**Kick-off: crop-spraying drone**

A regional plant-protection service wants a battery-powered multi-rotor drone to spray small, steep or wet fields where tractors can't go. It buys by tender for two-person field crews, so repairs must be possible with hand tools and stocked spares. We plan 1,000 a year at a middle price.

**Work**
- Carry 10 L (10 kg) of liquid and weigh no more than 25 kg at take-off, the limit of the crews' licences.
- Spray at least 1 L/min over a strip 3 m wide, from 1.5 m above the crop, at a height it measures itself.
- Empty a full tank in one flight and land with a fifth of the charge left.
- Give full thrust of at least 1.75 times the take-off weight. If one motor stops, it must come down under control, though it may turn.

**Handling**
- Measure no more than 2.1 m across, propellers included, when ready to fly.
- Pack without tools into a vehicle bay 750 mm square and 700 mm high, with the arms still attached.
- The strainer must come out in the field without tools.
- Survive a hard landing, full, at three times its weight on two feet.

**Surroundings**
Air up to 40 °C, spray mist, dust, and rinsing with water. Wetted parts must bear common crop chemicals.

**Fits**
The service keeps its 12-cell packs: 44.4 V, 14 Ah, 4 kg, with a body 132 mm wide, 60 mm high and 250 mm long. Each has two lengthwise T-slots underneath, 80 mm apart, the left one wider, a toe for a catch, and leads that end in a keyed 150 A plug.

**Our shop**
We are a small-series moulding and machining firm. Our moulds for large hollow ware can't hold loose metal parts and have no side-drawn pins.

# The design

**What the brief asks of the structure**

1. **Masses.** I budget 13 kg ready to fly, so 23 kg full. My piece-by-piece estimate is nearer 13.7 kg, so I size for 23.7 kg, or 232 N.
2. **Load cases.**
   - Full thrust: I take 88 N on one arm.
   - Hard landing: 3 × 232 N / 2 = 350 N a foot, plus 60 N sideways where a foot catches.
   - Tank: 100 N of liquid.

**How many rotors, and how large**

3. **Six rotors of 23 inches.** They stand on a radius of 645 mm, so neighbours are also 645 mm apart and their tips clear by 645 − 584 = 61 mm. The span is 2 × (645 + 292) = 1,874 mm.
   - Four rotors of the same total disc area would span about 1.81 m, but nothing balances a dead motor.
   - Eight would span about 1.99 m and need a third more motors and hinges.
   - With six, the motor opposite a dead one throttles back and four carry 58 N each.
4. **Direct drive.** Hover takes 38.7 N a rotor. Through a disc of 0.268 m² that is about 310 W ideal in air at 40 °C, or about 520 W at 60% efficiency, and 3.1 kW in all. The 160 rpm/V motor gives 2.5 N m at peak and 1.8 N m rated. At 5,500 rpm the peak is 1.44 kW, which at the same 60% lifts about 76 N. Hover then needs 2.5 × 38.7 / 76 = 1.3 N m. A reducer would only add mass.

**Packing the arms away**

5. **Arms fold down beside the legs.** Folded sideways, arms 420 mm long on hinges 225 mm apart would cross and need staggered heights. Detachable arms break the brief. Each arm swings 92° and snaps into its leg's forked foot. A sprung hook holds it level in flight, and its face leans 12° so that load draws it in.
6. **The price.** Folded guards reach about 129 mm below the feet. The aircraft must be lifted before folding and then kept on a rack. That rack must also be the stand for folding and unfolding, and mustn't tip with only one side's arms folded, so that nobody holds 13.7 kg over a partner's hands. Still to be worked out are where it carries the frame clear of the swinging arms, whose two nozzles come in under the feet to about 150 mm from the middle, how wide it must stand, and how it fits the bay with the aircraft on it.
7. **Hinge.** Thrust gives 88 N × 0.42 m = 37 N m. The arm's flange presses on the inner block about 40 mm above the pivot, so the pivot is pulled by about 1 kN. Two screws pass this from the upper to the lower half of the block, which closes a ring round the root. The blocks are PA6-GF30. Steel sleeves take the clamp screws' preload, which nylon would lose by creep.
8. **Arm tube.** Carbon, 24 × 21 mm. At the socket's mouth 88 N × 0.363 m = 32 N m on 562 mm³ is 57 MPa, and perhaps three times that or more at the edge of the lock screw's hole, just inside the socket. Whether the drilled tube bears that must be shown by a bending test.

**A hub without a large tool**

9. **Two 2 mm aluminium plates clamp six extruded roots.** A moulded hub would need a large tool and creep under its bolts. At the bolts thrust gives 50 N m. Over the 35 mm between plates that is 1.43 kN a flat. Two bolts at 3.3 kN and friction of 0.25 hold 1.65 kN. The margin is thin, and a slack bolt would use it up; the bolts' shanks stand behind it, and an arm loaded with 88 N must show whether the joint slips. A spacer inside each root keeps its walls from caving in.

**Blades that fold and hold**

10. **Pivoting blades between two 7075 bars.** A blade of about 40 g, centred 0.13 m out, pulls 1.7 kN at 5,500 rpm. Its eye has 78 mm² of PA6-GF30, so 22 MPa. A bronze bush runs on a hardened shoulder, and disc springs hold the folded blade by friction.

**Keeping the speed controllers cool**

11. **They lie inside the arm tubes, 420 to 570 mm from the centre.** The disc's inner edge is at 353 mm, so downwash reaches them there but not in the roots. At about 60 W/m²K, 0.0113 m² of tube sheds 0.68 W/K. A loss of 16 W means 24 K, plus about 4 K through the carbon: 68 °C on a 40 °C day.

**Liquid and battery in one body**

12. **A rotationally moulded HDPE tank, 2.5 mm thick, wraps round legs, arm roots and battery.** A separate battery tray would add mass and height. All 18 threaded inserts are melted into blind sockets afterwards, and every socket lies along the mould's pull, as our moulds require.
13. **Battery.** The right guide centres the pack, the left one floats in the wider slot, and an acetal finger catches the toe. The pack's keyed plug is pulled first.
14. **Spray.** Two 110° nozzles under the side motors give 0.6 L/min each at 0.3 MPa. A return jet takes about 0.5 L/min to stir the tank. The pump gives 1.7 L/min at that pressure, just the sum, with no reserve.
15. **Sump.** A union nut holds a keyed plate, so outlet and height radar stay put while the nut turns.

**Bought parts and wiring**

16. Motor windings and magnet rings, controllers, bearings, tubes, pump, meter, nozzles, radar and cased electronics are bought; the power and driver boards are our own. A power board feeds six hinge plugs. In each tube the leads lie in a loose twist, which gives slack for the fold. Spray hoses bow toward the tail beside the foot.

**Making**

- PA6-GF30 hinge blocks, legs, mounts and blades: injection moulded. Thousands a year pay for tools; walls need draft.
- ASA dome and tray, PP caps and sump plate: injection moulded. The large threads are cut on the lathe, which saves unscrewing cores.
- Plates and deck: laser-cut, so outlines can change without a tool.
- Roots: sawn from our own extrusion and drilled in a jig.
- Motor base and bell: turned and milled. Shaft and blade bushes: turned. Propeller bars: milled.
- Tank necks: turned HDPE, spin-welded to flats.
- Arm latch: sintered stainless steel, pressed along its pivot.

**Assembly and service**

1. Fit the power board on the lower plate, then the six roots with plugs and spacers, then the upper plate. Bolt through and add the tray.
2. Clamp the hinge blocks on the roots and tie them.
3. Build each arm with its controller and motor, then pin it to its hinge.
4. Equip the tank, raise it under the hub, fit the legs and screw it to them.
5. Add deck, dome, propellers, battery and main plug.

Three screws free the dome. A controller slides out of its tube's end once its hinge plug is parted and the mount and one screw are off. Each blade hangs on one screw.

**Check against the brief**

| Target | Verdict |
|---|---|
| 10 L, 10 kg | To be tested: about 11 L estimated |
| 25 kg at take-off | To be weighed: 23 to 23.7 kg by estimate, at worst only 1.3 kg under the limit, so any excess must come off the airframe |
| 1 L/min | 1.2 L/min by nozzle size; to be tested, as the pump has no reserve |
| 3 m strip from 1.5 m | To be tested: the fans' geometry gives 5.6 m before drift, so unless the downwash narrows it, the nozzles need narrower fans |
| Own height measurement | Radar fitted under the sump; its reading at 1.5 m over a crop, in spray, is to be tested |
| One tank, a fifth of charge left | To be tested: 8.3 min at a mean 2.2 kW uses 305 of 622 Wh |
| Thrust 1.75 times weight | 6 × 76 / 232 = 2.0, but only for seconds, at the motors' peak torque and about 205 A through the pack's 150 A plug; to be tested, once the service has said what peak its packs allow |
| Descent with one motor out | To be tested: four motors at 58 N need 1.9 N m each against 1.8 rated, so only briefly, and control is unproven. The flight controller must start the landing by itself as soon as a motor stops, without waiting for the pilot; this is still to be programmed; if the test shows too little torque left for control, stronger and heavier motors are needed |
| 2.1 m across | Met, 1.87 m |
| Packed 750 × 750 × 700 mm | Missed: the folded size fits, about 640 mm across and 591 mm high, but it can't stand on its feet, and its rack is still to be designed |
| No tools to pack | Open until the stand is designed, as the arms can't fold without it; hook, fork (about 30 N) and foam blade holders work by hand |
| Strainer without tools | To be tested: a smooth nut may slip in wet gloves, so this one has 20 moulded ribs like the filler cap's |
| Hard landing | To be tested: 350 N with 60 N sideways gives the leg about 62 MPa |
| 40 °C, mist, dust, rinsing | To be tested: the motor bearings have only their own lips |
| Crop chemicals | To be tested: HDPE, PP, FKM and stainless steel, but some fittings are acetal and the nozzle stems nylon |
| Existing packs | Fit by the sizes given: 132 mm in a 135 mm pocket, guides 80 mm apart; slots, toe and plug are to be tried with one of the service's packs |
| Repair with hand tools and spares | To be tested: blades, legs, motors, controllers and whole arms unscrew, but a damaged tank neck means a new tank |
| Middle price | Not costed; parts and tools at 1,000 a year must be priced before release |

Two more weak spots remain. Blade bending at full thrust must be tested just outboard of the neck. The crew must also see that each spray hose lies beside its foot before snapping the arm in, until the leg gets a guide that keeps it there.

To the buyer: the model that follows doesn't yet have the folding stand. We can't release the aircraft before the stand is ready, and before it, the automatic landing after a motor failure and the ribbed sump nut have all been tried.

design.py (build123d, millimetres) builds the pieces and their assembly, and ends with product, the parts list, where each made piece names the folder of its shop programs. Its other words: bodies: what moves as one, the first standing still; joins: how the copies of a body hold; joints: a tree, each at 0 in the pose drawn; after: joints that move first; holds_by: the pair that keeps a setting, or hand, or load; lifted: off the floor for this move; stops: copies that meet at the end of a range; followers: pushed along until they touch; springs: their two ends; cables: drawn only; order: each copy with the way it comes from, and how far; show: about six seconds of the product at work; comes_out: pulls right out; beside: lies by the product; limbs: a latch, tab or flap that bends as part of its piece; yearly: how many are made in a year; spec: the ratings, loads, sizes and flows of such a product; drives: what moves each axis; tools: tool points with their payload; balances: it walks, flies, swims or balances; tolerances: datums, sizes and fits that matter, by piece. Part 1 of 5:

FILE: design.py
"""Folding six-rotor crop sprayer, 10 litres. Nose (battery) toward +y; arm n points 60 n degrees from +x."""
import functools
import math

from build123d import *


# Layout
ARMS = (1, 2, 3, 4, 5, 6)
SPRAY_ARMS = (3, 6)
ARM_STEP = 60
ROTOR_R = 1290 / 2
AXIS_Z = 364  # height of the arms' centre lines
HINGE_R, PIVOT_DROP, FOLD = 225, 15, 92
PROP_ANGLE = {1: 141, 2: 36, 3: 88, 4: 149, 5: 28, 6: 91}
DRAFT = 1
CLEAR_M3, CLEAR_M4, CLEAR_M5 = 3.4, 4.5, 5.5  # ISO 273 medium
LEAD_IN, DRILL_POINT = 0.3, 1 / math.tan(math.radians(59))  # the length of a 118 degree point over the drill's radius
SPLIT = 0.15  # half the gap between two halves of a clamp, which their screws close

# Hub (z from the arms' centre lines)
DOME_R, DOME_SINK, SHELL_WALL, SEAM = 102, 4, 2, 0.4
TRAY_DEPTH, TRAY_FOOT_R, TRAY_CORNER = 24.2, 99, 11
COLLAR_D, COLLAR_BORE, COLLAR_FROM, COLLAR_TO = 43, 40, 94, 105
TAB_ANGLES, TAB_R, TAB_T, TAB_W, TAB_LOW, DOME_SCREW_Z = (30, 150, 270), 97.8, 1.8, 14, -9, -4.8  # tabs of the dome that the tray's rim is screwed to
CLIP_T, CLIP_W, CLIP_BARREL = 0.5, 9, (4.6, 3)  # M3 clip nut
LEAD_HOLE_D, LEAD_X, LOOM_ANGLE, LOOM_NOTCH, LOOM_PITCH, LOOM_D = 26, 6, 259, (17, 7), 3.5, (2.5, 2.5, 2.5, 4)
LOOM_CLIP_Z, LOOM_CLIP_W, LOOM_CLIP_T, LOOM_OFF = (304, 262), 10, 1.2, 15  # on the left rear leg; the leads run this far from its middle plane
LEAD_PLUG, LEAD_SOCKET = (9, 12), (6, 2.5)
KEEPER_X, KEEPER_Y, KEEPER_RAMP, KEEPER_GAP = 44, (-60, 70), (20, 8), 1.5  # ribs under the tray that keep the battery down on its guides
KEEPER_FILLET = SHELL_WALL / 2  # at their roots
VENT_AT, VENT_HOLE, VENT_PATCH = (0, 48), 4, (10, 0.3)  # lets the barometer breathe
GASKET_T, GASKET_W, SLEEVE_D, SLEEVE_FROM, SLEEVE_L = 1.2, 3.2, (41.6, 35), 98, 6  # foam, squeezed by a third
PLATE_R, PLATE_T, PLATE_BORE, SCALLOP_R, SCALLOP_D = 91, 2, 112, 92, 34  # the upper plate's bore lays the arm plugs open
POST_R, POST_ANGLES, POST_H = 38, (30, 150, 270), 8
BOARD_FLATS, BOARD_T, BOARD_HOLE = 80, 1.6, 3.2
ARM_PLUG, ARM_PLUG_R, PLUG_PIN_R, PLUG_PITCH, PLUG_PIN_HOLE = (32, 15.5, 8.4), 23, 25, 7.2, 2.7  # Amass XT60I, mated
SIGNAL_PIN_R, SIGNAL_PIN_HOLE, BATTERY_PAD_X, BATTERY_PAD_HOLE = PLUG_PIN_R + 3.65, 2, LEAD_X, 4.4
MAIN_SOCKET, MAIN_PLUG_AT, MAIN_SCREWS, MAIN_TAPPED = (26, 22, 14), (-19, 88), (16, -16), 6  # the fixed half lies behind the parting, with both its screws side by side
MAIN_PLUG_L, MAIN_WAIST, MAIN_RIBS = 40, 21, (20, 25, 30)  # the free half: its grip stands ahead of the tray's rim, open from above
MAIN_PITCH, MAIN_CONTACTS, MAIN_MATED = 10, ((1, 7), (-1, 6)), 10  # side and diameter: two sizes key it
DAMPER_R, DAMPER_ANGLES, DAMPER_D, DAMPER_H = 64, (90, 210, 330), 10, 13
DECK_R, DECK_SLOT, DECK_SLOT_Y, EDGING_T = 76, (50, 16), 32, 1
BRIDGE_T, BRIDGE_SPAN, BRIDGE_H, BRIDGE_W, BRIDGE_FOOT, BRIDGE_BEND, BRIDGE_PITCH = 1.5, 50, 30, 24, 14, 2, 68
CONTROLLER, POWER_MODULE, RECEIVER, ANTENNA = (40, 44, 16), (24, 40, 14), (22, 36, 10), (50, 14)
POWER_MODULE_X, RECEIVER_X = -54, 53
DRIVER, DRIVER_Y, DRIVER_PITCH = (60, 32), -53, 52

# Arm root
ROOT_D, ROOT_BORE, ROOT_FLATS, ROOT_FROM, ROOT_L = 36, 32, 35, 56, 148
ROOT_BOLT_R, ROOT_BOLT_HOLE = (69, 85), 4.2
SPACER, SPACER_PLAY = (24, 8, 30), 0.2  # lies between two flats in the bore, and leaves the arm plug 10 to part; the bolts close its play
SPACER_BAND, ROOT_INSIDE_BAND = 0.04, 0.16  # plus or minus, on its milled height and between the extruded flats: it goes in at the worst of both
FLUTE_D, FLUTE_DEPTH, FLUTE_ANGLES = 2.4, 0.7, (36, 50, 64)
VENT_D, VENT_R, VENT_ANGLE = 2.5, (113, 122, 131, 140, 149), 18
HINGE_PLUG_R, HINGE_PLUG_Z = 189, -7  # Amass XT60I, mated; its outer half stands clear of the bulkhead
SEAT_SCREW_R, SEAT_SCREW, SEAT_BOSS_D, SEAT_PILOT = 185, (2.9, 9.5), 7, 2.5  # the seat of the hinge plug's inner half
SEAT_X, SEAT_WALL, SEAT_RIM, SEAT_STOP_H, SEAT_FOOT_W, SEAT_PLAY, SEAT_FILLET = (-5, 18), 2, 6, 2, 9.6, 0.8, 0.5
LAMP_PLUG = (24, 7, 4.5)  # mated
BUNG_FROM, BUNG_L, BUNG_GRIP = 102, 6, 0.6  # shuts the root off from the hub
ESC_WIRES, LAMP_WIRE = ((6, -5.5, 3.5), (-6, -5.5, 3.5), (5.5, -2.2, 1.5)), (7, 7, 2)  # y, z and diameter in the root

# Hinge (x from the pivot, z from the arm's centre line)
CLAMP_D, CLAMP_FROM, BULKHEAD_X, BULKHEAD_T, BULKHEAD_LOW, BULKHEAD_BORE = 43, -67, -21, 3.5, -25, 28
SPINE_W, SPINE_TOP, SKIRT_L, SKIRT_SLOPE = 4.5, 24.5, 5, 20
GATE_LAND = 2  # an upright land at the rear of the saddle's crown, where its gate is trimmed flush
LUG_X, LUG_Y, LUG_D, LUG_H, LUG_SEAT, NUT_SEAT = (-55, -32), 25.5, 13, 10, 5, 7
LIMITER_D, LIMITER_BORE, LIMITER_FLANGE = 6, 4.2, (9, 1)  # steel sleeves take the screws' preload off the nylon; 500 N of service load are 14 MPa under a flange
CLAMP_NIP = 0.2  # a clamp screw draws the halves this far on to the root, and then seats its sleeve on its nut
KEY_X, KEY_D, KEY_HOLE = -43, 5, 5.2  # peg that locates the hinge on its root
SPIGOT_D, SPIGOT_H, SPIGOT_PLAY = 9, 2, 0.3  # round the clamp screws, they carry the shear between the halves; their play takes the scatter of two mouldings
TIE_Y, TIE_Z, TIE_SCREW, TIE_PILOT, TIE_BOSS = 12.5, -18.5, (4.2, 16), 3.3, (17, 9)  # two screws tie the bulkhead to the lower half
CHEEK_OUT, CHEEK_IN, CHEEK_TOP, CHEEK_LOW, ROOF_T, LOBE_R, RECESS_DEPTH = 24, 17.4, 30, -39, 2.8, 10, 2.6
CHEEK_RECESS, CHEEK_ROUND, EAR_HOLE = [(-18, -13, 1.5), (-3.5, -4, 2), (-3.5, 17, 1.5), (-12, 17, 2), (-18, -2, 10)], 5, (-8, -31, 3)
PIVOT_D, PIVOT_HOLE, BUSH_D, BUSH_L, BUSH_FLANGE = 5, 5.1, 7, 10, (11, 1)
CHANNEL_WALL, CHANNEL_LOW, THUMB_Z, THUMB_COLLAR, INSERT_BOSS, INSERT_HOLE = 4, -42, -32.5, (8, 5), (7.5, 10), 6
SOCKET_D, SOCKET_L, SOCKET_COLLAR, TUBE_STOP, SOCKET_THROAT = 31, 56, (28.5, 1.5), 6, 19
FLANGE_T, FLANGE_H, GUSSET_Y, GUSSET_T, GUSSET_END = 4.6, 29.5, 10, 3, 42
KNUCKLE_R, KNUCKLE_HALF, WEB_T, WEB_END = 6, 16.2, 3.4, 17
FLANGE_CORES = ((12.4, -6), (9, 10))  # take the bulk out of its corners
PINCH_X, PINCH_Z, PINCH_HALF, PINCH_W, PINCH_SEAT, SLIT_W, SLIT_FROM = (36, 50.5), -17.5, 12, 10, 6.5, 2, 22
LOCK_X, LOCK_TOP, LOCK_BOSS_D = 47, 18, 9
CATCH_X, CATCH_Z, CATCH_D = -7, 22, 5
HOOK_X, HOOK_Z, HOOK_W, HOOK_HUB_D, HOOK_PIN, HOOK_BORE, HOOK_PIN_HOLE = 15, 19.5, 10, 7.4, (4, 24), 4.1, 3.9  # the latch's pivot
HOOK_RAKE, HOOK_PLAY, HOOK_TIP, HOOK_THROAT = 12, 0.15, 1.3, 19.2  # its face leans over the catch pin, so that a load draws it in
HOOK_LOW, HOOK_BELLY, HOOK_FLOOR, HOOK_SLOT = 14.2, 17.2, 13.5, HOOK_W + 0.4
COIL_X, COIL_D, COIL_WIRE, COIL_TURNS, COIL_L, COIL_FREE, COIL_POCKET = 3, 4.6, 0.55, 7, 10, 13, 6  # 5 N at rest, 10 N pressed
PIVOT_L, PIVOT_THREAD = 2 * (CHEEK_OUT + 1), (4, 7)  # shoulder bolt: both cheeks lie wholly on its shank (16 MPa at 1 kN), and the nut seats on the shank's end

# Leg (x from the hub's axis, z from the floor)
LEG_T, LEG_TOP, LEG_HEAD, LEG_FLANGE, LEG_WEB, LEG_RIB = 20, 341, 322, 2.6, 2.6, 1.5
LEG_IN, LEG_OUT, ANKLE_IN, ANKLE_OUT, KNEE_IN, KNEE_Z = 175, 203, 200, 215, 183, 200
SPUR_TIP, SPUR_TOP, SPUR_T, SPUR_SCREW_R = 153, 229, 9, 160
SPUR_SLOT, SPUR_WASHER = (8.7, 6.7), (12, 4.3, 1.6)  # the tank's inserts may stray 2.2 along the spur and 1.2 across it; 0.8 N m (1 kN) are 15 MPa under the washer
LATTICE_Z = (15, 37, 59, 81, 103, 126, 150, 175, 201, 229, 260, 291, LEG_HEAD)
SOLE_Z, FOOT_TOP, HEEL_R, HEEL_D, TOE_R, TOE_W, FORK_D, FORK_CORNER = 3, 15, 205, 27, 236, 30, 24.8, 5
BARB_THROAT, BARB_X, PRONG_SWING = 23, (1.2, 3.4), 3  # the prongs snap round the folded tube; foot and crest of their barbs from its axis
TIE_NOTCH_Z, TIE_NOTCH = 201, (3, 2)  # notches for a cable tie in the outer flange
BUMPER_R, BUMPER_D, BUMPER_DEPTH = 204, 16, 8
FOOT_CORE, FOOT_CORE_D, FOOT_CORE_DEPTH, SIDE_POCKET = (212, 10), 5, 9, (4.5, 5.5)

# Arm tube and motor mount (x from the rotor's axis)
TUBE_D, TUBE_BORE, TUBE_END, TUBE_PLAY = 24, 21, 22, 0.08
PLUG_WAY, PLUG_WAY_X, TUBE_SLOT_L = 12.5, -16, 16  # openings in mount and tube that pass the motor plug
ESC_X, ESC_L, ESC_PLAY, ESC_CHAMFER, ESC_GROOVE = -225, 150, 0.2, 1, 2.6  # the speed controller lies in the tube, under the blades; its groove passes the lamp's lead and drains the tube
ESC_SCREW_X, ESC_SCREW_ANGLE, ESC_TAPPED, ESC_SPOT = -110, -45, 6, (6.5, 0.4)  # low on the tube's flank, with its head on a spot face
MOTOR_PLUG = (28, 12)  # Amass MT60, mated
TWIST_D, TWIST_X, TWIST_PITCH, TWIST_TURNS = 19, -399, 62, 2.5  # the loose twist of the leads in the tube
MOUNT_L, MOUNT_W, MOUNT_H, MOUNT_WALL, MOUNT_ROOF, CRADLE_X, DRAIN_D = 54, 37, 17, 3, 3.5, (0, 19), 10
MOUNT_BOSS_X, MOUNT_BOSS_Y, MOUNT_BOSS_D, MOUNT_BOSS_H, MOUNT_PILOT = (-22, 15), 20.5, 8.5, 14, 2.4
MOUNT_FILLET, HEAD_SEAT_D = MOUNT_WALL / 2, 9  # inside mount and cap, where the walls meet roof and floor; the motor screws' heads have flat seats in it
MOTOR_SPIGOT, ROOF_NIP = (18.9, 14.5, 2), 0.1  # a ring centres the motor in its bearings' bore; the screws nip the roof by this much, and then seat on steel sleeves
GUARD_R, GUARD_T, GUARD_LOW, GUARD_TOP, GUARD_SWEEP, BUMPER_TIP = 52, 3.4, 12, 25, 97, 57
SPOKE_ANGLES, SPOKE_W, SPOKE_TOP, SPOKE_HEEL = (-90, -33, 33, 90), 10, 16, 34
CAP_H, CAP_LOW_W, CAP_LUG_H, CAP_SEAT, CAP_KEY_D = 18, 26, 8, 4, 4
STEM_D, STEM_END, STEM_BORE, STEM_RIB = 17, -52, 8.8, 2.6
G18, PORT_TAPPED, PORT_DRILLED, NOZZLE_STUB = (9.73, 0.907), 10, 12, 8  # G1/8 port
INLET_Z, INLET_X, INLET_W, INLET_FLANGE, INLET_CORE, INLET_THREAD = -31, -16, 11, (15, 3.6), 4.5, 12
INLET_SEAT, INLET_COLLAR, INLET_RING, INLET_GROOVE = (12.4, 0.8), (11.8, 2), (6, 1.5), (9.6, 1.2)  # the fitting's collar stops on a square seat, and its O-ring is then squeezed by 20%
LIGHT_D, LIGHT_L, LIGHT_X, CLIP_R, CLIP_REACH, CLIP_TILT = 40, 23, -51, 382, 18, 17
LIGHT_LEDS, LIGHT_LENS_D = 6, 8
HOSE_BENDS, HOSE_TURN, HOSE_LIFT = (26, 54), 50, 5  # from its fitting the hose bows toward the tail, so that it passes beside the foot as the arm folds

# Motor 6215, 160 rpm/V (z from its underside)
MOTOR_D, MOTOR_H, BASE_FOOT_D, BASE_D, BASE_H, BASE_RIM, BASE_FLOOR, BASE_POCKET_D = 69, 37, 46, 67, 11, 2, 6, 55
MOTOR_PCD, LEAD_R, LEAD_D, LEAD_SLOT = 32, 17.5, 7, 14
INTAKE_R, INTAKE_D, INTAKE_STEP = 23.5, 7, 30  # air inlets and drains open in the base's cone, clear of the mount
PHASE_D, PHASE_PITCH, PHASES = 3.5, 3.7, (-1, 0, 1)  # three 14 AWG silicone wires side by side
TOWER_D, TOWER_H, TOWER_BORE, SHOULDER_D = 24, 30, 16, 26
BEARING_BORE, BEARING_D, BEARING_W, BEARING_SPLIT, BEARING_Z = 8, 19, 6, (11.5, 12), (4, 23)  # 698-2RS
BEARING_SEAT = BEARING_D - 0.01  # M7
STATOR_D, STATOR_Z, STATOR_H, SLOTS, POLES, AIR_GAP = 62, 13.5, 15, 24, 28, 0.4
RING_BORE, RING_LOW, RING_TOP = 66, 11.5, 32.5
BELL_BORE, BELL_ROOF, BELL_PAD_D, BELL_PAD_Z, BELL_HUB_D, BELL_PRESS = 62, 2.5, 28, 31, 11, 0.03
BELL_VENTS, BELL_VENT_W, BELL_EDGE, BELL_SPIGOT = 10, 8, 1, RING_BORE - 0.04
PILOT_D, PILOT_H, SHAFT_TAP, SHAFT_DRILLED, SHAFT_PLAY = 10, 3, 10, 13, 0.01
WAVE_WASHER = (11.3, 8.2, TOWER_H - BEARING_Z[1] - BEARING_W)  # as fitted; it preloads the bearings with about 20 N, and takes up 0.3 either way
SHAFT_HEAD_D = PILOT_D - 0.04

# Propeller 23 x 8.8 inch
PROP_R, BLADE_PIVOT, EYE_D, NECK_W, NECK_L, BLADE_T = 292, 26, 20, 17, 13, 6.5
EYE_BUSH, SHIM_T, DISC_SPRINGS = (8, 5), 1, (10, 5.2, 0.7)  # greased bronze bush in the eye; a nylon washer under it, and two disc springs that press on it with 55 N
BAR_W, BAR_CROWN, LOWER_BAR_T, BLOCK_H, BLOCK_L, UPPER_BAR_T, BAR_SCREW_X, BAR_SEAT = 15, 110, 6.5, 10.5, 31, 3.5, 10, 5
BAR_SLOT, BAR_SLOT_X, BAR_EYE, BAR_FILLET, BAR_HEAD_HOLE = (10, 6), 11, 5, 4.5, 6.2
SHOULDER, SHOULDER_L, SHOULDER_THREAD, SHOULDER_HEAD, SHOULDER_PLAY = 5, 12, 4, (8, 2), 0.05
SHOULDER_HEAD_HOLE, SHOULDER_SINK = 8.4, 2  # the shoulder is tightened on its seat; the disc springs alone set the blade's friction
BLADE_ROWS = [  # x from the pivot, leading edge, trailing edge, thickness, pitch angle
    (9, 7.6, -7.6, 5.8, 0), (20, 11, -10.5, 5.8, 7), (33, 17.5, -16.5, 5.1, 17), (48, 22, -21.5, 4.5, 22), (68, 23, -23, 4.3, 21), (95, 22.3, -22.3, 4, 17),
    (130, 20.5, -20.5, 3.6, 13), (168, 18, -18, 3.2, 10.5), (203, 15.3, -15.3, 2.9, 9), (230, 12.5, -13, 2.6, 8), (248, 9, -11, 2.3, 7), (259, 4, -9.3, 2, 7),
    (PROP_R - BLADE_PIVOT, -2.5, -7.5, 1.6, 7)]
STOP_HALF = BAR_W / 2 - BAR_CROWN + math.sqrt(BAR_CROWN ** 2 - (BLOCK_L / 2) ** 2)
STOP_ARM = math.hypot(BLADE_PIVOT - BLOCK_L / 2, STOP_HALF)
BLADE_SWING = 180 - math.degrees(math.asin(STOP_HALF / STOP_ARM) + math.asin(NECK_W / 2 / STOP_ARM))

# Blade holder, for transport (x from the tube's axis toward the blades)
HOLDER_T, HOLDER_HUB, HOLDER_GRIP, HOLDER_MOUTH, HOLDER_NECK = 10, 44, 23, 16, 30
HOLDER_HEAD, HOLDER_SLOT = (26, 96), (26, 5)
HOLDERS_Y, HOLDERS_PITCH = 670, 102  # taken off for flight, they lie on the floor ahead of the nose

# Tank (z from the floor)
TANK_R, TANK_Z, TANK_UP, TANK_DOWN, TANK_WALL, TANK_EDGE = 225, 293, 75, 100, 2.5, 12
SOFT_RIM, RIM, TIGHT_RIM = 6, 5, 4  # radii at the rims of its recesses
LOBE_HALF, GROOVE_R, GROOVE_CORNER = 77.5, 172, 5
TROUGH_D, TROUGH_AT, TROUGH_SLOPE = 48, (168, 340), 22
DISH_Z, DISH_R = 338, 101
POCKET_HALF, POCKET_Z, POCKET_BACK, POCKET_CORNER = 67.5, 252, -87, 5
POCKET_DRAFT, RECESS_DRAFT = 1.5, 2  # the shell shrinks on to these cores
NOTCH_W, NOTCH_Z, NOTCH_FROM = 20, 242, 116
LIP_Y, WALLS_FROM, WALLS_TOP, NOSE_HALF = 178, 104, 312, 86
SHELF_Z, SHELF_W, SHELF_R = SPUR_TOP, 27, 149
PUMP_BAY, PUMP_BAY_Y, PUMP_BAY_Z = (84, 114), -123, 224
FACET_AT, FACET_TILT, FACET_PITCH = (-192, 244), 38, 40
NICHE_AT, NICHE = (-188, 247), (16, 30)  # the facet's two inserts stand upright in niches, so that their pins draw with the mould
SUMP_D, SUMP_Z, SUMP_BORE, SUMP_CORNER, SUMP_BLEND = 90, 178, 50, 3.5, 6
FILLER_ANGLE, FILLER_AT, FILLER_TILT, FILLER_D, FILLER_L, FILLER_BORE = -30, (196, 358), 28, 55, 20, 44
CAP_PITCH, RELIEF_W, FILLER_SPIGOT, FILLER_BEAD = 3, 5, (50, 3), 0.8
SUMP_BOSS_D, SUMP_SLEEVE, SUMP_NECK_BORE, SUMP_SHOULDER = 80, (81.6, 10), 62, 4  # the neck is welded on the boss's flat end; its sleeve clears the boss and traps the flash
SUMP_SPIGOT, O_RING, O_GROOVE, O_GROOVE_LAND = (80, 7.5), (75, 3), (75.4, 4), 1.5  # squeezed by 19%
SUMP_KEY_X, SUMP_KEY, SUMP_KEY_HOLE = -34.3, (2.8, 3.5), (3.2, 4.5)  # clocks outlet and radar
FILLER_SHOULDER_D, FILLER_FOOT = 62, (180, 300, 84)
TANK_INSERT, TANK_INSERT_TAPPED, INSERT_SOCKET = (7, 10), 9, 11  # M4 inserts, melted into blind sockets so that the wall stays whole; the shop's rotational mould can't carry them
JET_Y, JET_HOLE, JET_D, JET_STEM, JET_BORE, ORIFICE = -150, 12, 8, (6, 21), 3, (0.8, 3)

# Caps
FILLER_CAP_D, FILLER_CAP_H, CAP_WALL, GRIPS, GRIP_W, GRIP_H, VENT_BOSS = 60, 23, 3, 12, 4.5, 2.5, (16, 2)
SUMP_CAP_D, SUMP_CAP_H, SUMP_CAP_Z, SUMP_CAP_BORE, SUMP_GRIPS = 98, 23, 160, 80, 20
SUMP_PLATE_D, SUMP_PLATE_H, SUMP_PLATE_PLAY = 85.4, 11, 0.2
GATE_FLAT_X = 0.7 - SUMP_PLATE_D / 2  # a flat on the plate's rim keeps the gate's vestige clear of the cap
SEAL_T, SEAL_SQUEEZE, BREATHER_HOLE = 2, 0.4, 4
OUTLET_X, OUTLET_BOSS, G14 = 30, (19, 10), (13.16, 1.337)  # G1/4 port
EAR_X, EAR_T, EAR_W, EAR_H, EAR_HOLE_Z = 14, 5, 24, 21, -15
STRAINER_FLANGE, STRAINER_H, STRAINER_PLAY = (58, 1.5), 22, 1

# Under the tank
RADAR, RADAR_Z, RADAR_PLATE, RADAR_HOLES = (76, 56, 16), 92, (84, 44, 2), (9, 7)
STRUT_T, STRUT_W, STRUT_FOOT, STRUT_RIB = 3.6, 26, (10, 2.6), 2.6
PUMP_Y, PUMP_Z, PUMP_D, PUMP_HEAD, PUMP_X = -106, 186, 38, 42, (-60, 2, 42)
PUMP_FEET, PUMP_FOOT_HOLE, PUMP_OUT, PUMP_IN = (28, 27), 5.5, (12, 196), (35, 178)
METER_D, METER_L, METER_X = 20, 50, 3
CAMERA = (20, 16, 16)

# Battery, 12 cells, 14 Ah
BATTERY, BATTERY_FRONT, BATTERY_Z, PANEL = (132, 250, 60), 167, 256, (122, 12, 32)  # 622 Wh in 2 litres
BATTERY_LEDGE, BATTERY_LEADS, LEAD_COLLAR = (22, 8), (-31, -8), (9, 2)
BATTERY_PORT, BATTERY_SEAM_X, BATTERY_TAB = (26, 5), 28, (48, 5)  # balance socket, seam of the end cap, and the lip over the latch
GUIDE_X, GUIDE_FROM, GUIDE_L, GUIDE_HOLES, GUIDE_T, GUIDE_W, GUIDE_LIP, GUIDE_H = 40, -70, 230, (20, 185), 2, 12.6, 20, 9
GUIDE_NOSE, GUIDE_TIP, GUIDE_FLARE, GUIDE_PLAY = 20, (7, 4), 14, 0.3  # the nose lifts the pack off the pocket's floor and centres it, then the lips grow out
GUIDE_SLOT, GUIDE_FLOAT = (4.5, 8.5), 1.5  # the tank is no precision part: a guide's rear hole is a slot, the right guide alone centres the pack, and the left one floats in a wider T-slot
LATCH_Y, LATCH_END, LATCH_W, LATCH_T, LATCH_HOLES = 86, 183, 16, 3, (0, 16)  # about 6 N on its tab frees the battery
LATCH_SLOT = (6.5, CLEAR_M4)  # the front screw sets the hook; the rear one's slot takes the scatter of the tank's inserts
LATCH_BITE, LATCH_RAKE, LATCH_RAMP = 4, 15, 9  # the hook leans back over a toe on the battery, so that a pull draws it in

# Levels that follow from these
ROOT_HALF = ROOT_FLATS / 2
ROOT_INSIDE = (SPACER[2] + SPACER_PLAY) / 2
SPACER_R = sum(ROOT_BOLT_R) / 2
PLATE_OUT = ROOT_HALF + PLATE_T
BOARD_Z = -ROOT_HALF + POST_H
DECK_Z = PLATE_OUT + DAMPER_H
DECK_TOP = DECK_Z + PLATE_T
TUBE_L = ROTOR_R + TUBE_END - HINGE_R - TUBE_STOP
BLADE_Z = LOWER_BAR_T + SHIM_T + BLADE_T / 2
UPPER_BAR_Z = LOWER_BAR_T + SHIM_T + BLADE_T + DISC_SPRINGS[2]
SHOULDER_TOP = LOWER_BAR_T - SHOULDER_SINK + SHOULDER_L
STRUT_Z = RADAR_Z + RADAR[2] + RADAR_PLATE[2]
STRUT_H = SUMP_CAP_Z - STRUT_Z
SUMP_PLATE_Z = SUMP_CAP_Z + CAP_WALL
STRUT_HOLE_Z = SUMP_PLATE_Z + EAR_HOLE_Z - STRUT_Z
LOOM_Z = -SEAM - LOOM_NOTCH[1] / 2
LOOM_Y = [LOOM_PITCH * (k - 1.5) for k in range(len(LOOM_D))]
HOOK_REACH = math.hypot(HOOK_X, HOOK_Z - HOOK_FLOOR)
HOOK_SWING = math.degrees(math.asin((HOOK_Z - HOOK_FLOOR) / HOOK_REACH) - math.asin((HOOK_Z - HOOK_BELLY) / HOOK_REACH))
FORK_R = HINGE_R + PIVOT_DROP / math.sin(math.radians(FOLD)) + (AXIS_Z - PIVOT_DROP - SOLE_Z) / math.tan(math.radians(FOLD)) - TUBE_D / 2

FOLDED_R, PRONG_ROOT = FORK_R + TUBE_D / 2, FORK_R + FORK_CORNER - 1
CLAMP_NUT_L = NUT_SEAT - SPIGOT_H - CLAMP_NIP

ADD, CUT, KEEP = Mode.ADD, Mode.SUBTRACT, Mode.INTERSECT
UP, DOWN, OUT, IN, FORE, AFT = (0, 0, 1), (0, 0, -1), (1, 0, 0), (-1, 0, 0), (0, 1, 0), (0, -1, 0)
SIDES = (1, -1)
ON_FLOOR = (Align.CENTER, Align.CENTER, Align.MIN)


# ---------------------------------------------------------------- features


def polar(r, angle, *z):
    return (r * math.cos(math.radians(angle)), r * math.sin(math.radians(angle)), *z)


def level(z, way=1):
    """A sketch plane at height z that extrudes up (1) or down (-1), where the sketch's y runs the other way."""
    return Plane((0, 0, z), x_dir=OUT, z_dir=(0, 0, way))


def outline(plane, points):
    """A closed outline; a third number rounds that corner."""
    with BuildSketch(plane) as sketch:
        Polygon(*[point[:2] for point in points], align=None)
        for u, v, *radius in points:
            if radius:
                fillet(sketch.vertices().sort_by_distance((u, v, 0))[0], radius[0])
    return sketch.sketch


def rectangle(plane, at, size, r=0):
    with BuildSketch(plane) as sketch:
        with Locations(at):
            RectangleRounded(*size, r) if r else Rectangle(*size)
    return sketch.sketch


def circle(plane, d):
    with BuildSketch(plane) as sketch:
        Circle(d / 2)
    return sketch.sketch


def pad(plane, at, size, height, r=0, draft=0, mode=ADD):
    add(extrude(rectangle(plane, at, size, r), height, taper=draft, mode=Mode.PRIVATE), mode=mode)


def block(x, y, z, mode=ADD):
    """A box between the given pairs of coordinates."""
    with Locations(tuple(sum(pair) / 2 for pair in (x, y, z))):
        Box(*(abs(b - a) for a, b in (x, y, z)), mode=mode)


def peg(at, way, d, length, draft=0, mode=ADD):
    """A round boss from a point along a direction, narrowing by its draft."""
    with Locations(Plane(at, z_dir=way).location):
        if draft:
            Cone(d / 2, d / 2 - length * math.tan(math.radians(draft)), length, align=ON_FLOOR, mode=mode)
        else:
            Cylinder(d / 2, length, align=ON_FLOOR, mode=mode)


def hole(at, way, d, depth, draft=0):
    peg(at, way, d, depth, draft, CUT)


def mouth(at, way, d, size=2 * LEAD_IN):
    """The lead-in of a hole."""
    peg(at, way, d + 2 * size, size + 0.5, 45, CUT)


def hexagon(at, way, flats, length, draft=0, mode=ADD):
    with BuildSketch(Plane(at, x_dir=FORE if way[0] else OUT, z_dir=way)) as sketch:
        RegularPolygon(flats / 2, 6, major_radius=False)
    add(extrude(sketch.sketch, length, taper=draft, mode=Mode.PRIVATE), mode=mode)


def turned(points, mode=ADD):
    """An outline of (radius, z) revolved about z."""
    revolve(outline(Plane.XZ, points), Axis.Z, mode=mode)


def across(points, width, y=0, mode=ADD):
    """An outline of (x, z) extruded across, centred on y."""
    extrude(outline(Plane.XZ.offset(-y - width / 2), points), width, mode=mode)


def strip(runs, turns, radius, t, plane, start, heading):
    """The section of a bent strip: straights with bends between them, left turns positive; start lies on its middle line."""
    with BuildSketch(plane) as sketch:
        with BuildLine():
            for side in SIDES:
                at, way = Vector(start) + Vector(polar(side * t / 2, heading + 90)), heading
                for run, turn in zip(runs, (*turns, 0)):
                    at = PolarLine(at, run, way) @ 1
                    if turn:
                        at = JernArc(at, polar(1, way), radius + t / 2 - math.copysign(t / 2, side * turn), turn) @ 1
                        way += turn
            Line(at, at + Vector(polar(t, way + 90)))
            Line(Vector(start) + Vector(polar(t / 2, heading + 90)), Vector(start) - Vector(polar(t / 2, heading + 90)))
        make_face()
    return sketch.sketch


def all_round(start=0):
    """Repeats a feature once for each arm."""
    return PolarLocations(0, len(ARMS), start)


ARM_ANGLES = [ARM_STEP * n for n in ARMS]
GAP_ANGLES = [angle - ARM_STEP / 2 for angle in ARM_ANGLES]


# ---------------------------------------------------------------- hub


def ball(r, mode=ADD):
    """The dome's sphere."""
    with Locations((0, 0, -DOME_SINK)):
        Sphere(r, rotation=(0, 0, 15), mode=mode)


def at_tabs():
    return PolarLocations(0, len(TAB_ANGLES), TAB_ANGLES[0])


def make_dome(drilled=True):
    """Three screws through the tray's rim free it, with the tank and the arms in place."""
    with BuildPart() as inside:
        with at_tabs():
            pad(level(TAB_LOW), (TAB_R - TAB_T / 2, 0), (TAB_T - 0.1, TAB_W), 40, draft=-0.5)
            for side in SIDES:
                pad(level(SEAM + 0.5), (TAB_R + 1.5, side * (TAB_W / 2 - 1)), (5, 1.2), 25, draft=-0.5)
        ball(DOME_R - SHELL_WALL / 2, KEEP)
    with BuildPart() as dome:
        with all_round():
            peg((COLLAR_FROM - 4, 0, 0), OUT, COLLAR_D, 20)
        ball(COLLAR_TO + 1, KEEP)
        ball(DOME_R)
        ball(DOME_R - SHELL_WALL, CUT)
        split(bisect_by=level(SEAM))
        add(inside.part)
        with all_round():
            hole((COLLAR_FROM - 8, 0, 0), OUT, COLLAR_BORE, 30)
        if drilled:
            with at_tabs():
                hole((TAB_R + 1, 0, DOME_SCREW_Z), IN, CLEAR_M3, TAB_T + 2)
    return dome.part


def bowl(inset, mode=ADD):
    """The tray's outer shape, less inset."""
    turned([(0, -SEAM), (DOME_R - inset, -SEAM), (TRAY_FOOT_R - inset, inset - TRAY_DEPTH, TRAY_CORNER - inset), (0, inset - TRAY_DEPTH)], mode)


POSTS = [polar(POST_R, angle) for angle in POST_ANGLES]
MAIN_TAPS = [(s * MAIN_SCREWS[0] / 2, MAIN_SCREWS[1]) for s in SIDES]
MAIN_PLUG_HOLES = [(MAIN_PLUG_AT[0] + x, MAIN_PLUG_AT[1] + y) for x, y in MAIN_TAPS]


def make_hub_tray(drilled=True):
    floor = SHELL_WALL - TRAY_DEPTH
    with BuildPart() as inside:
        with at_tabs():
            pad(level(-SEAM, -1), (TAB_R + CLIP_T + 2.05, 0), (4, CLIP_W + 2), TRAY_DEPTH / 2 + 2, draft=-0.5)
        with Locations(*POSTS):
            peg((0, 0, -PLATE_OUT), DOWN, 10, 4, -DRAFT)
        bowl(SHELL_WALL / 2, KEEP)
    with BuildPart() as keepers:
        (back, front), (run, rise), low = KEEPER_Y, KEEPER_RAMP, BATTERY_Z + BATTERY[2] + KEEPER_GAP - AXIS_Z
        for side in SIDES:
            pad(level(1 - TRAY_DEPTH, -1), (side * KEEPER_X, -(back + front) / 2), (SHELL_WALL, front - back), 1 - TRAY_DEPTH - low, draft=0.5)
        extrude(outline(Plane.YZ, [(front - run, low), (front, low), (front, low + rise)]), 2 * KEEPER_X, both=True, mode=CUT)
    with BuildPart() as tray:
        with all_round():
            peg((COLLAR_FROM - 4, 0, 0), OUT, COLLAR_D, 20)
        peg((0, 0, -SEAM), DOWN, 2 * COLLAR_TO, TRAY_DEPTH, 2, KEEP)
        bowl(0)
        with at_tabs():
            pad(level(-SEAM, -1), (DOME_R - 1.5, 0), (3, 8), 2 * (-DOME_SCREW_Z - SEAM), draft=0.5)
        bowl(SHELL_WALL, CUT)
        add([inside.part, keepers.part])
        fillet([edge for edge in tray.edges().filter_by_position(Axis.Z, -TRAY_DEPTH - 0.01, 0.01 - TRAY_DEPTH) if abs(abs(edge.center().X) - KEEPER_X) < SHELL_WALL], KEEPER_FILLET)
        with all_round():
            hole((COLLAR_FROM - 6, 0, 0), OUT, COLLAR_BORE, 30)
        if drilled:
            with at_tabs():
                hole((DOME_R, 0, DOME_SCREW_Z), IN, CLEAR_M3, 5)
        with Locations(*POSTS):
            hole((0, 0, -PLATE_OUT - SHELL_WALL), DOWN, 6.4, 4, -DRAFT)
        with Locations(*POSTS, *MAIN_PLUG_HOLES):
            hole((0, 0, -PLATE_OUT), DOWN, CLEAR_M3, 5)
        hole((0, 0, floor), DOWN, LEAD_HOLE_D, SHELL_WALL)
        hole((*VENT_AT, floor), DOWN, VENT_HOLE, SHELL_WALL)
        pad(level(0, -1).rotated((0, 0, LOOM_ANGLE)), (DOME_R - 1, 0), (8, LOOM_NOTCH[0]), SEAM + LOOM_NOTCH[1], draft=3, mode=CUT)
    return tray.part


def gasket_outline():
    """One sixth of the seam between dome and tray, about +x."""
    with BuildSketch() as sketch:
        Circle(DOME_R - 0.3)
        Circle(DOME_R - 0.3 - GASKET_W, mode=CUT)
        heel = COLLAR_BORE / 2 / math.sin(math.radians(ARM_STEP / 2))
        Polygon((heel, 0), *[Vector(heel, 0) + Vector(polar(DOME_R, s * ARM_STEP / 2)) for s in (-1, 1)], align=None, mode=KEEP)
    return sketch.sketch


def make_dome_gasket():
    with BuildPart() as gasket:
        extrude(gasket_outline(), GASKET_T)
    return gasket.part


def hub_plate(bore, holes):
    with BuildPart() as plate:
        with BuildSketch() as sketch:
            Circle(PLATE_R)
            with Locations(*[polar(SCALLOP_R, angle) for angle in GAP_ANGLES]):
                Circle(SCALLOP_D / 2, mode=CUT)
            fillet([v for v in sketch.vertices() if abs(v.Y) > 1 and abs(math.hypot(v.X, v.Y) - PLATE_R) < 0.01], 3)
            Circle(bore / 2, mode=CUT)
            with Locations(*[polar(r, angle) for r in ROOT_BOLT_R for angle in ARM_ANGLES]):
                Circle(ROOT_BOLT_HOLE / 2, mode=CUT)
            with Locations(*holes):
                Circle(CLEAR_M3 / 2, mode=CUT)
        extrude(amount=PLATE_T)
    return plate.part


def make_lower_plate():
    return hub_plate(LEAD_HOLE_D + 14, POSTS)


def make_upper_plate():
    return hub_plate(PLATE_BORE, [polar(DAMPER_R, angle) for angle in DAMPER_ANGLES])


BRIDGE_HOLES = [(s * BRIDGE_PITCH / 2, 0) for s in SIDES]
DRIVER_HOLES = [(s * DRIVER_PITCH / 2, DRIVER_Y) for s in SIDES]


def make_deck():
    with BuildPart() as deck:
        with BuildSketch():
            Circle(DECK_R)
            with Locations(*[(0, s * DECK_SLOT_Y) for s in SIDES]):
                SlotOverall(*DECK_SLOT, mode=CUT)
            with Locations(*[polar(DAMPER_R, angle) for angle in DAMPER_ANGLES], *BRIDGE_HOLES, *DRIVER_HOLES):
                Circle(CLEAR_M3 / 2, mode=CUT)
        extrude(amount=PLATE_T)
    return deck.part


BRIDGE_TURN = BRIDGE_BEND + BRIDGE_T
BRIDGE_RUNS = (BRIDGE_FOOT - BRIDGE_BEND, BRIDGE_H - 2 * BRIDGE_TURN, BRIDGE_SPAN - 2 * BRIDGE_TURN, BRIDGE_H - 2 * BRIDGE_TURN, BRIDGE_FOOT - BRIDGE_BEND)
BRIDGE_TURNS = (90, -90, -90, 90)


def make_antenna_bridge():
    with BuildPart() as bridge:
        extrude(strip(BRIDGE_RUNS, BRIDGE_TURNS, BRIDGE_BEND, BRIDGE_T, Plane.XZ, (-BRIDGE_SPAN / 2 - BRIDGE_FOOT, BRIDGE_T / 2), 0), BRIDGE_W / 2, both=True)
        for x, y in BRIDGE_HOLES:
            hole((x, y, 0), UP, CLEAR_M3, BRIDGE_T)
    return bridge.part


def make_power_board():
    with BuildPart() as board:
        with BuildSketch():
            RegularPolygon(BOARD_FLATS / 2, 6, major_radius=False, rotation=30)
            with Locations(*POSTS):
                Circle(BOARD_HOLE / 2, mode=CUT)
            with GridLocations(2 * BATTERY_PAD_X, 1, 2, 1):
                Circle(BATTERY_PAD_HOLE / 2, mode=CUT)
            with PolarLocations(PLUG_PIN_R, len(ARMS)), GridLocations(1, PLUG_PITCH, 1, 2):
                Circle(PLUG_PIN_HOLE / 2, mode=CUT)
            with PolarLocations(SIGNAL_PIN_R, len(ARMS)):
                Circle(SIGNAL_PIN_HOLE / 2, mode=CUT)
        extrude(amount=BOARD_T)
    return board.part


def make_driver_board():
    with BuildPart() as board:
        pad(level(0), (0, 0), DRIVER, BOARD_T)
        for x, _ in DRIVER_HOLES:
            hole((x, 0, 0), UP, BOARD_HOLE, BOARD_T)
    return board.part

# ---------------------------------------------------------------- arm root and hinge


def root_bore(plane, grow=0):
    """Round, with a flat behind each of the outer ones."""
    with BuildSketch(plane) as sketch:
        Circle((ROOT_BORE + grow) / 2)
        Rectangle(2 * ROOT_D, 2 * ROOT_INSIDE + grow, mode=KEEP)
    return sketch.sketch


def root_section(plane):
    with BuildSketch(plane) as sketch:
        Circle(ROOT_D / 2)
        Rectangle(2 * ROOT_D, ROOT_FLATS, mode=KEEP)
        with Locations(*[polar(ROOT_D / 2 + FLUTE_D / 2 - FLUTE_DEPTH, half + s * angle) for angle in FLUTE_ANGLES for s in SIDES for half in (0, 180)]):
            Circle(FLUTE_D / 2, mode=CUT)
        add(root_bore(Plane.XY), mode=CUT)
    return sketch.sketch


ROOT_VENTS = [((r - ROOT_FROM, *polar(ROOT_D / 2, angle)), (0, *polar(-1, angle))) for r in VENT_R for angle in (VENT_ANGLE, 180 - VENT_ANGLE)]
ROOT_KEY_X = HINGE_R + KEY_X - ROOT_FROM


def make_arm_root():
    """Fluted extrusion that carries the arm and its leads."""
    with BuildPart() as root:
        extrude(root_section(Plane.YZ), ROOT_L)
        for r in ROOT_BOLT_R:
            hole((r - ROOT_FROM, 0, ROOT_HALF), DOWN, ROOT_BOLT_HOLE, ROOT_FLATS)
        hole((SEAT_SCREW_R - ROOT_FROM, 0, -ROOT_HALF), UP, CLEAR_M3, 5)
        hole((ROOT_KEY_X, 0, ROOT_HALF), DOWN, KEY_HOLE, 5)
        with Locations(*[Plane(at, z_dir=way).location for at, way in ROOT_VENTS]):
            hole((0, 0, 0), UP, VENT_D, 4)
    return root.part


SPACER_HOLES = [r - SPACER_R for r in ROOT_BOLT_R]


def make_root_spacer():
    """Props the root's walls from inside, so that both bolts (3.3 kN each) press the plates on its flats, with 25 MPa: friction holds 1.65 kN a flat, and full thrust asks 1.43."""
    with BuildPart() as spacer:
        pad(level(0), (0, 0), SPACER[:2], SPACER[2])
        for x in SPACER_HOLES:
            hole((x, 0, 0), UP, ROOT_BOLT_HOLE, SPACER[2])
            mouth((x, 0, 0), UP, ROOT_BOLT_HOLE, LEAD_IN)
    return spacer.part


SEAT_FLOOR, SEAT_W = ROOT_INSIDE + HINGE_PLUG_Z, ARM_PLUG[1] + SEAT_PLAY
SEAT_PARTING = SEAT_FLOOR - SEAT_WALL


def make_plug_seat():
    """From its screw, on the flat in the root's bore, whose flanks keep its foot from turning. The plug's inner half lies in its trough, up to the boss."""
    (back, front), half = SEAT_X, SEAT_WALL / 2
    toe = front - half
    foot = [(0, half), (toe - SEAT_WALL, half, half), (toe - SEAT_WALL, SEAT_FOOT_W / 2), (toe, SEAT_FOOT_W / 2)]
    with BuildPart() as seat:
        pad(level(SEAT_PARTING), ((back + front) / 2, 0), (front - back, SEAT_W + 2 * SEAT_WALL), SEAT_WALL + SEAT_RIM, draft=DRAFT)
        pad(level(SEAT_FLOOR), (0, 0), (2 * front, SEAT_W), SEAT_RIM, draft=-DRAFT, mode=CUT)
        fillet([edge for edge in seat.edges().filter_by(Axis.X) if abs(edge.center().Z - SEAT_FLOOR) < 0.01], SEAT_FILLET)
        peg((0, 0, SEAT_FLOOR), UP, SEAT_BOSS_D, SEAT_STOP_H, DRAFT)
        extrude(outline(level(SEAT_PARTING, -1), [(x, -y, *r) for x, y, *r in foot] + foot[::-1]), SEAT_PARTING, taper=DRAFT)
        peg((0, 0, SEAT_PARTING), DOWN, SEAT_BOSS_D, SEAT_PARTING, DRAFT)
        fillet([edge for face in seat.faces().filter_by(Plane.XY) for wire in face.inner_wires() for edge in wire.edges()], SEAT_FILLET)
        hole((0, 0, 0), UP, SEAT_PILOT, SEAT_FLOOR + SEAT_STOP_H, 0.6)
    return seat.part


LUG_PLACES = [(x, s * LUG_Y) for x in LUG_X for s in SIDES]
TIES = [(s * TIE_Y, TIE_Z) for s in SIDES]
BULKHEAD_FACE = BULKHEAD_X + BULKHEAD_T


def nut_pocket(at, way, d, depth):
    """Its draft narrows it to 0.06 under the nut, which stays where it is pressed."""
    hexagon(at, way, NUT_SIZE[d][0] - 0.06 + 2 * depth * math.tan(math.radians(DRAFT)), depth, DRAFT, CUT)


def half_clamp(way, end):
    """The upper (1) or lower (-1) half of the sleeve round the root, with its four lugs."""
    peg((CLAMP_FROM, 0, 0), OUT, CLAMP_D, end - CLAMP_FROM)
    pad(level(way * SPLIT, way), ((CLAMP_FROM + end) / 2, 0), (end - CLAMP_FROM, 2 * CLAMP_D), CLAMP_D, draft=DRAFT, mode=KEEP)
    for x in LUG_X:
        pad(level(way * SPLIT, way), (x, 0), (LUG_D, 2 * LUG_Y + LUG_D), LUG_H - SPLIT, LUG_D / 2 - 0.5, DRAFT)


def root_seat(end, mode=CUT):
    """The seat for the root, with its two flats."""
    with BuildSketch(Plane.YZ.offset(CLAMP_FROM - 1)) as sketch:
        Circle(ROOT_D / 2)
        Rectangle(2 * ROOT_D, ROOT_FLATS, mode=KEEP)
    extrude(sketch.sketch, end - CLAMP_FROM + 1, mode=mode)


def bulkhead_back(z):
    """The x of the bulkhead's drafted rear face, which the lower half is drawn against."""
    return BULKHEAD_X + 0.2 + (ROOT_HALF - z) * math.tan(math.radians(0.6))


def cheek_room():
    """The room between the saddle's cheeks, under its roof and round its bulkhead; its mouth is flared for the knuckle."""
    top = CHEEK_TOP - ROOF_T - 0.3
    with BuildPart() as room:
        pad(Plane.YZ.offset(BULKHEAD_X - 0.4), (0, top - 40), (2 * CHEEK_IN, 80), 2 * LOBE_R - BULKHEAD_X, draft=-0.5)
        pad(Plane.YZ.offset(LOBE_R - 4), (0, -PIVOT_DROP), (2 * CHEEK_IN, 3 * LOBE_R), 5, draft=-20)
        across([(BULKHEAD_X - 2, BULKHEAD_LOW - 0.1), (BULKHEAD_FACE, BULKHEAD_LOW), (BULKHEAD_FACE, top - 2), (BULKHEAD_FACE + 3, top + 1), (BULKHEAD_X - 2, top + 1)], 2 * CHEEK_OUT, mode=CUT)
    return room.part


def saddle_seat():
    """The root's seat in the saddle, which is open downward, and the room for the lower half; both end on the bulkhead."""
    low = BULKHEAD_LOW - 4
    with BuildPart() as seat:
        root_seat(BULKHEAD_X + 2, ADD)
        block((CLAMP_FROM - 1, BULKHEAD_X + 2), (-CHEEK_OUT - 1, CHEEK_OUT + 1), (SPLIT, low))
        across([(CLAMP_FROM - 1, ROOT_D), (bulkhead_back(ROOT_D), ROOT_D), (bulkhead_back(low), low), (CLAMP_FROM - 1, low)], 2 * ROOT_D, mode=KEEP)
    return seat.part


def make_hinge_saddle():
    """Upper half of the inner hinge block."""
    ear_x, ear_z, ear_d = EAR_HOLE
    with BuildPart() as cheeks:
        across([(BULKHEAD_X, SPLIT), (BULKHEAD_X + 0.5, CHEEK_TOP, 7), (0, CHEEK_TOP - 0.3), (0, -PIVOT_DROP - LOBE_R),
                (-4, CHEEK_LOW + 0.2, 3), (-13, CHEEK_LOW, 3), (BULKHEAD_X, BULKHEAD_LOW - 0.5)], 2 * CHEEK_OUT)
        for side in SIDES:
            corner = Plane.YZ.offset(BULKHEAD_X) * Pos(side * (CHEEK_OUT - CHEEK_ROUND), CHEEK_TOP - CHEEK_ROUND)
            extrude(rectangle(Plane(corner), (side * CHEEK_ROUND, CHEEK_ROUND), (2 * CHEEK_ROUND, 2 * CHEEK_ROUND)) - circle(Plane(corner), 2 * CHEEK_ROUND), 1 - BULKHEAD_X, mode=CUT)
        peg((0, -CHEEK_OUT, -PIVOT_DROP), FORE, 2 * LOBE_R, 2 * CHEEK_OUT)
        add(cheek_room(), mode=CUT)
        for side in SIDES:
            extrude(outline(Plane.XZ.offset(-side * CHEEK_OUT), CHEEK_RECESS), side * RECESS_DEPTH, mode=CUT)
    with BuildPart() as skirt:
        peg((BULKHEAD_X + 1, 0, 0), IN, CLAMP_D + 2 * SKIRT_L * math.tan(math.radians(SKIRT_SLOPE)), SKIRT_L + 1, SKIRT_SLOPE)
        split(bisect_by=level(SPLIT))
    with BuildPart() as saddle:
        half_clamp(1, BULKHEAD_X + 2)
        add(skirt.part)
        pad(level(ROOT_HALF), ((CLAMP_FROM + BULKHEAD_X) / 2 + 1.5, 0), (BULKHEAD_X - CLAMP_FROM + 1, SPINE_W), SPINE_TOP - ROOT_HALF, 1.5, 3)
        add(cheeks.part)
        add(saddle_seat(), mode=CUT)
        peg((KEY_X, 0, ROOT_HALF), DOWN, KEY_D, 2, 3)
        pad(level(ROOT_HALF), (CLAMP_FROM + GATE_LAND / 2, 0), (GATE_LAND, SPINE_W), GATE_LAND, draft=0.5)
        hole((BULKHEAD_X - 1, 0, 0), OUT, BULKHEAD_BORE, BULKHEAD_T + 2, -DRAFT)
        for y, z in TIES:
            hole((BULKHEAD_FACE, y, z), IN, CLEAR_M4, BULKHEAD_T)
        for x, z, d in ((0, -PIVOT_DROP, PIVOT_HOLE), (CATCH_X, CATCH_Z, CATCH_D - 0.06), (ear_x, ear_z, ear_d)):
            hole((x, -CHEEK_OUT, z), FORE, d, 2 * CHEEK_OUT)
        with Locations(*LUG_PLACES):
            peg((0, 0, SPLIT), DOWN, SPIGOT_D, SPIGOT_H + SPLIT, 2)
            hole((0, 0, -SPIGOT_H), UP, LIMITER_D, LUG_SEAT + SPIGOT_H)
            hole((0, 0, LUG_SEAT), UP, LIMITER_FLANGE[0] + 0.3, LUG_H, -DRAFT)
    return saddle.part


CHANNEL_BACK, CHANNEL_FRONT = LEG_IN - HINGE_R, LEG_OUT - HINGE_R + CHANNEL_WALL + 0.3


def bulkhead_room():
    """What the saddle's bulkhead takes off the front of the lower half."""
    low = BULKHEAD_LOW - 0.4
    with BuildPart() as room:
        across([(bulkhead_back(0), 0), (bulkhead_back(low), low), (LOBE_R, low), (LOBE_R, 0)], 2 * ROOT_D)
    return room.part


def make_leg_clamp():
    """Lower half of the inner hinge block: it closes the ring round the root, and has a closed socket for the leg's head."""
    top, middle, head = -ROOT_D / 3, (LEG_IN + LEG_OUT) / 2 - HINGE_R, LEG_TOP - AXIS_Z
    length, (boss_l, boss_w) = LEG_OUT - LEG_IN, TIE_BOSS
    with BuildPart() as channel:
        pad(level(top, -1), (middle, 0), (2 * (CHANNEL_FRONT - middle), LEG_T + 2 * CHANNEL_WALL + 0.6), top - CHANNEL_LOW, 2, 0.6)
        pad(level(top, -1), (CHANNEL_BACK - INSERT_BOSS[0] / 2 - 0.5, 0), (INSERT_BOSS[0] - 0.5, INSERT_BOSS[1] + 0.5), top - THUMB_Z + INSERT_BOSS[1] / 2, draft=0.6)
        pad(level(top, -1), (middle, 0), (length, LEG_T), top - CHANNEL_LOW, draft=-0.5, mode=CUT)
        pad(level(CHANNEL_LOW), (middle, 0), (length + 2.4, LEG_T + 2.4), 1.5, draft=45, mode=CUT)
        pad(level(top, -1), (CHANNEL_BACK + 4, 0), (2.8, LEG_T + 2), top - head, draft=DRAFT)
        for y, _ in TIES:
            pad(level(top, -1), (BULKHEAD_X + 1.5 - boss_l / 2, y), (boss_l + 2, boss_w), top - head, 1, DRAFT)
    with BuildPart() as clamp:
        half_clamp(-1, BULKHEAD_X + 2)
        add(channel.part)
        root_seat(BULKHEAD_X + 5)
        add(bulkhead_room(), mode=CUT)
        for y, z in TIES:
            hole((BULKHEAD_X + 1, y, z), IN, TIE_PILOT + 0.1, boss_l - 2, 0.6)
        hole((SEAT_SCREW_R - HINGE_R, 0, 1 - ROOT_HALF), DOWN, 7, 6, -DRAFT)
        pad(level(1 - ROOT_HALF, -1), (CHANNEL_BACK - INSERT_BOSS[0] / 2 - 0.5, 0), (3, 5.5), 10, 1, DRAFT, CUT)
        hole((CHANNEL_BACK + 1, 0, THUMB_Z), IN, INSERT_HOLE, INSERT_BOSS[0] + 2)
        hole((CHANNEL_FRONT, 0, THUMB_Z), IN, THUMB_COLLAR[0] + 0.6, CHANNEL_WALL + 1, DRAFT)
        with Locations(*LUG_PLACES):
            hole((0, 0, 0), DOWN, SPIGOT_D + SPIGOT_PLAY, SPIGOT_H + 0.5, 2)
            hole((0, 0, 0), DOWN, LIMITER_D, NUT_SEAT)
            hole((0, 0, -NUT_SEAT), DOWN, LIMITER_FLANGE[0] + 0.3, LUG_H, -DRAFT)
    return clamp.part


SOCKET_MOUTH = SOCKET_L + SOCKET_COLLAR[1]


def socket_cores():
    """The drafted cores for the tube's bore, the bushes' seats and the lock screw's hole, which are then drilled to size."""
    with BuildPart() as cores:
        peg((SOCKET_MOUTH, 0, 0), IN, TUBE_D - 0.4, SOCKET_MOUTH - TUBE_STOP, 0.6)
        for side in SIDES:
            peg((0, side * KNUCKLE_HALF, -PIVOT_DROP), (0, -side, 0), BUSH_D - 0.4, KNUCKLE_HALF, 0.6)
        peg((LOCK_X, 0, LOCK_TOP), DOWN, 2.2, LOCK_TOP - TUBE_D / 2 + 1.5, 0.6)
    return cores.part


def make_arm_socket(drilled=True):
    """Outer hinge block: grips the tube, swings on two bushes, bears on cheeks and roof with its flange, and carries the latch between its gussets."""
    pivot, floor_end = -PIVOT_DROP, 2 * COIL_X
    with BuildPart() as gussets:
        for side in SIDES:
            pad(level(0), (GUSSET_END / 2 + 1, side * GUSSET_Y), (GUSSET_END, GUSSET_T + 0.3), FLANGE_H, draft=0.6)
        across([(FLANGE_T + 2, FLANGE_H), (GUSSET_END + 2, TUBE_D / 2 - 2), (GUSSET_END + 2, FLANGE_H)], SOCKET_D, mode=CUT)
    with BuildPart() as knuckle:
        across([(0, 0), (WEB_END, 0), (WEB_END - 0.2, -6), (KNUCKLE_R - 1, pivot - 3), (0, pivot)], 2 * KNUCKLE_HALF)
        pad(level(0, -1), (KNUCKLE_R + 10, 0), (19.7, 2 * (KNUCKLE_HALF - WEB_T)), 25, draft=-0.6, mode=CUT)
        peg((0, -KNUCKLE_HALF, pivot), FORE, 2 * KNUCKLE_R, 2 * KNUCKLE_HALF)
    with BuildPart() as socket:
        pad(level(0), (0, 0), (2 * FLANGE_T, 2 * CHEEK_OUT), FLANGE_H, draft=0.6)
        fillet(socket.edges().filter_by(Axis.X).group_by(Axis.Z)[-1], CHEEK_ROUND)
        split(bisect_by=Plane.YZ)
        peg((0, 0, 0), OUT, SOCKET_D, SOCKET_L)
        peg((SOCKET_L, 0, 0), OUT, *SOCKET_COLLAR)
        add([gussets.part, knuckle.part])
        pad(level(HOOK_FLOOR), (0, 0), (2 * floor_end, HOOK_SLOT), FLANGE_H, draft=-0.6, mode=CUT)
        across([(floor_end - 1, HOOK_FLOOR), (floor_end, HOOK_FLOOR), (floor_end + 5, SOCKET_D / 2 + 0.5), (floor_end - 1, SOCKET_D / 2 + 0.5)], HOOK_SLOT, mode=CUT)
        peg((COIL_X, 0, HOOK_FLOOR), UP, COIL_D - 2 * COIL_WIRE - 0.4, 1.5, 10)
        peg((LOCK_X, 0, LOCK_TOP), DOWN, LOCK_BOSS_D, 5.5, -2)
        depth = -PINCH_Z + PINCH_W / 2 - 6
        pad(level(-6, -1), (sum(PINCH_X) / 2, 0), (PINCH_X[1] - PINCH_X[0], SLIT_W + 2 * WEB_T), depth - 1, draft=DRAFT)
        for x in PINCH_X:
            pad(level(-6, -1), (x, 0), (PINCH_W + 0.4, 2 * PINCH_HALF + 0.4), depth, 1.5, DRAFT)
        if drilled:
            revolve(outline(Plane.XY, [(SOCKET_MOUTH, 0), (SOCKET_MOUTH, TUBE_D / 2), (TUBE_STOP, TUBE_D / 2), (TUBE_STOP - DRILL_POINT * TUBE_D / 2, 0)]), Axis.X, mode=CUT)
            hole((0, -KNUCKLE_HALF, pivot), FORE, BUSH_D, 2 * KNUCKLE_HALF)
            hole((HOOK_X, -CHEEK_OUT, HOOK_Z), FORE, HOOK_PIN_HOLE, 2 * CHEEK_OUT)
            hole((LOCK_X, 0, LOCK_TOP), DOWN, 3, 8)
        else:
            add(socket_cores(), mode=CUT)
        mouth((SOCKET_MOUTH, 0, 0), IN, TUBE_D, 0.8)
        hole((0, 0, 0), OUT, SOCKET_THROAT, TUBE_STOP, -DRAFT)
        pad(level(-TUBE_D / 2 + 1.5, -1), (SLIT_FROM + 20, 0), (40, SLIT_W), 16, draft=-DRAFT, mode=CUT)
        for x in PINCH_X:
            hole((x, -PINCH_HALF, PINCH_Z), FORE, CLEAR_M3, 2 * PINCH_HALF)
            hole((x, -PINCH_SEAT, PINCH_Z), AFT, 6, PINCH_HALF - PINCH_SEAT + 1, -DRAFT)
            nut_pocket((x, PINCH_HALF + 1, PINCH_Z), AFT, 3, PINCH_HALF - PINCH_SEAT + 1)
        for side in SIDES:
            mouth((0, side * KNUCKLE_HALF, pivot), (0, -side, 0), BUSH_D)
            for y, z in FLANGE_CORES:
                hole((0, side * y, z), OUT, 3.5, TUBE_STOP - 2, DRAFT)
    return socket.part


COIL_DRILLED = COIL_L - (COIL_POCKET - COIL_D) / 2 * DRILL_POINT
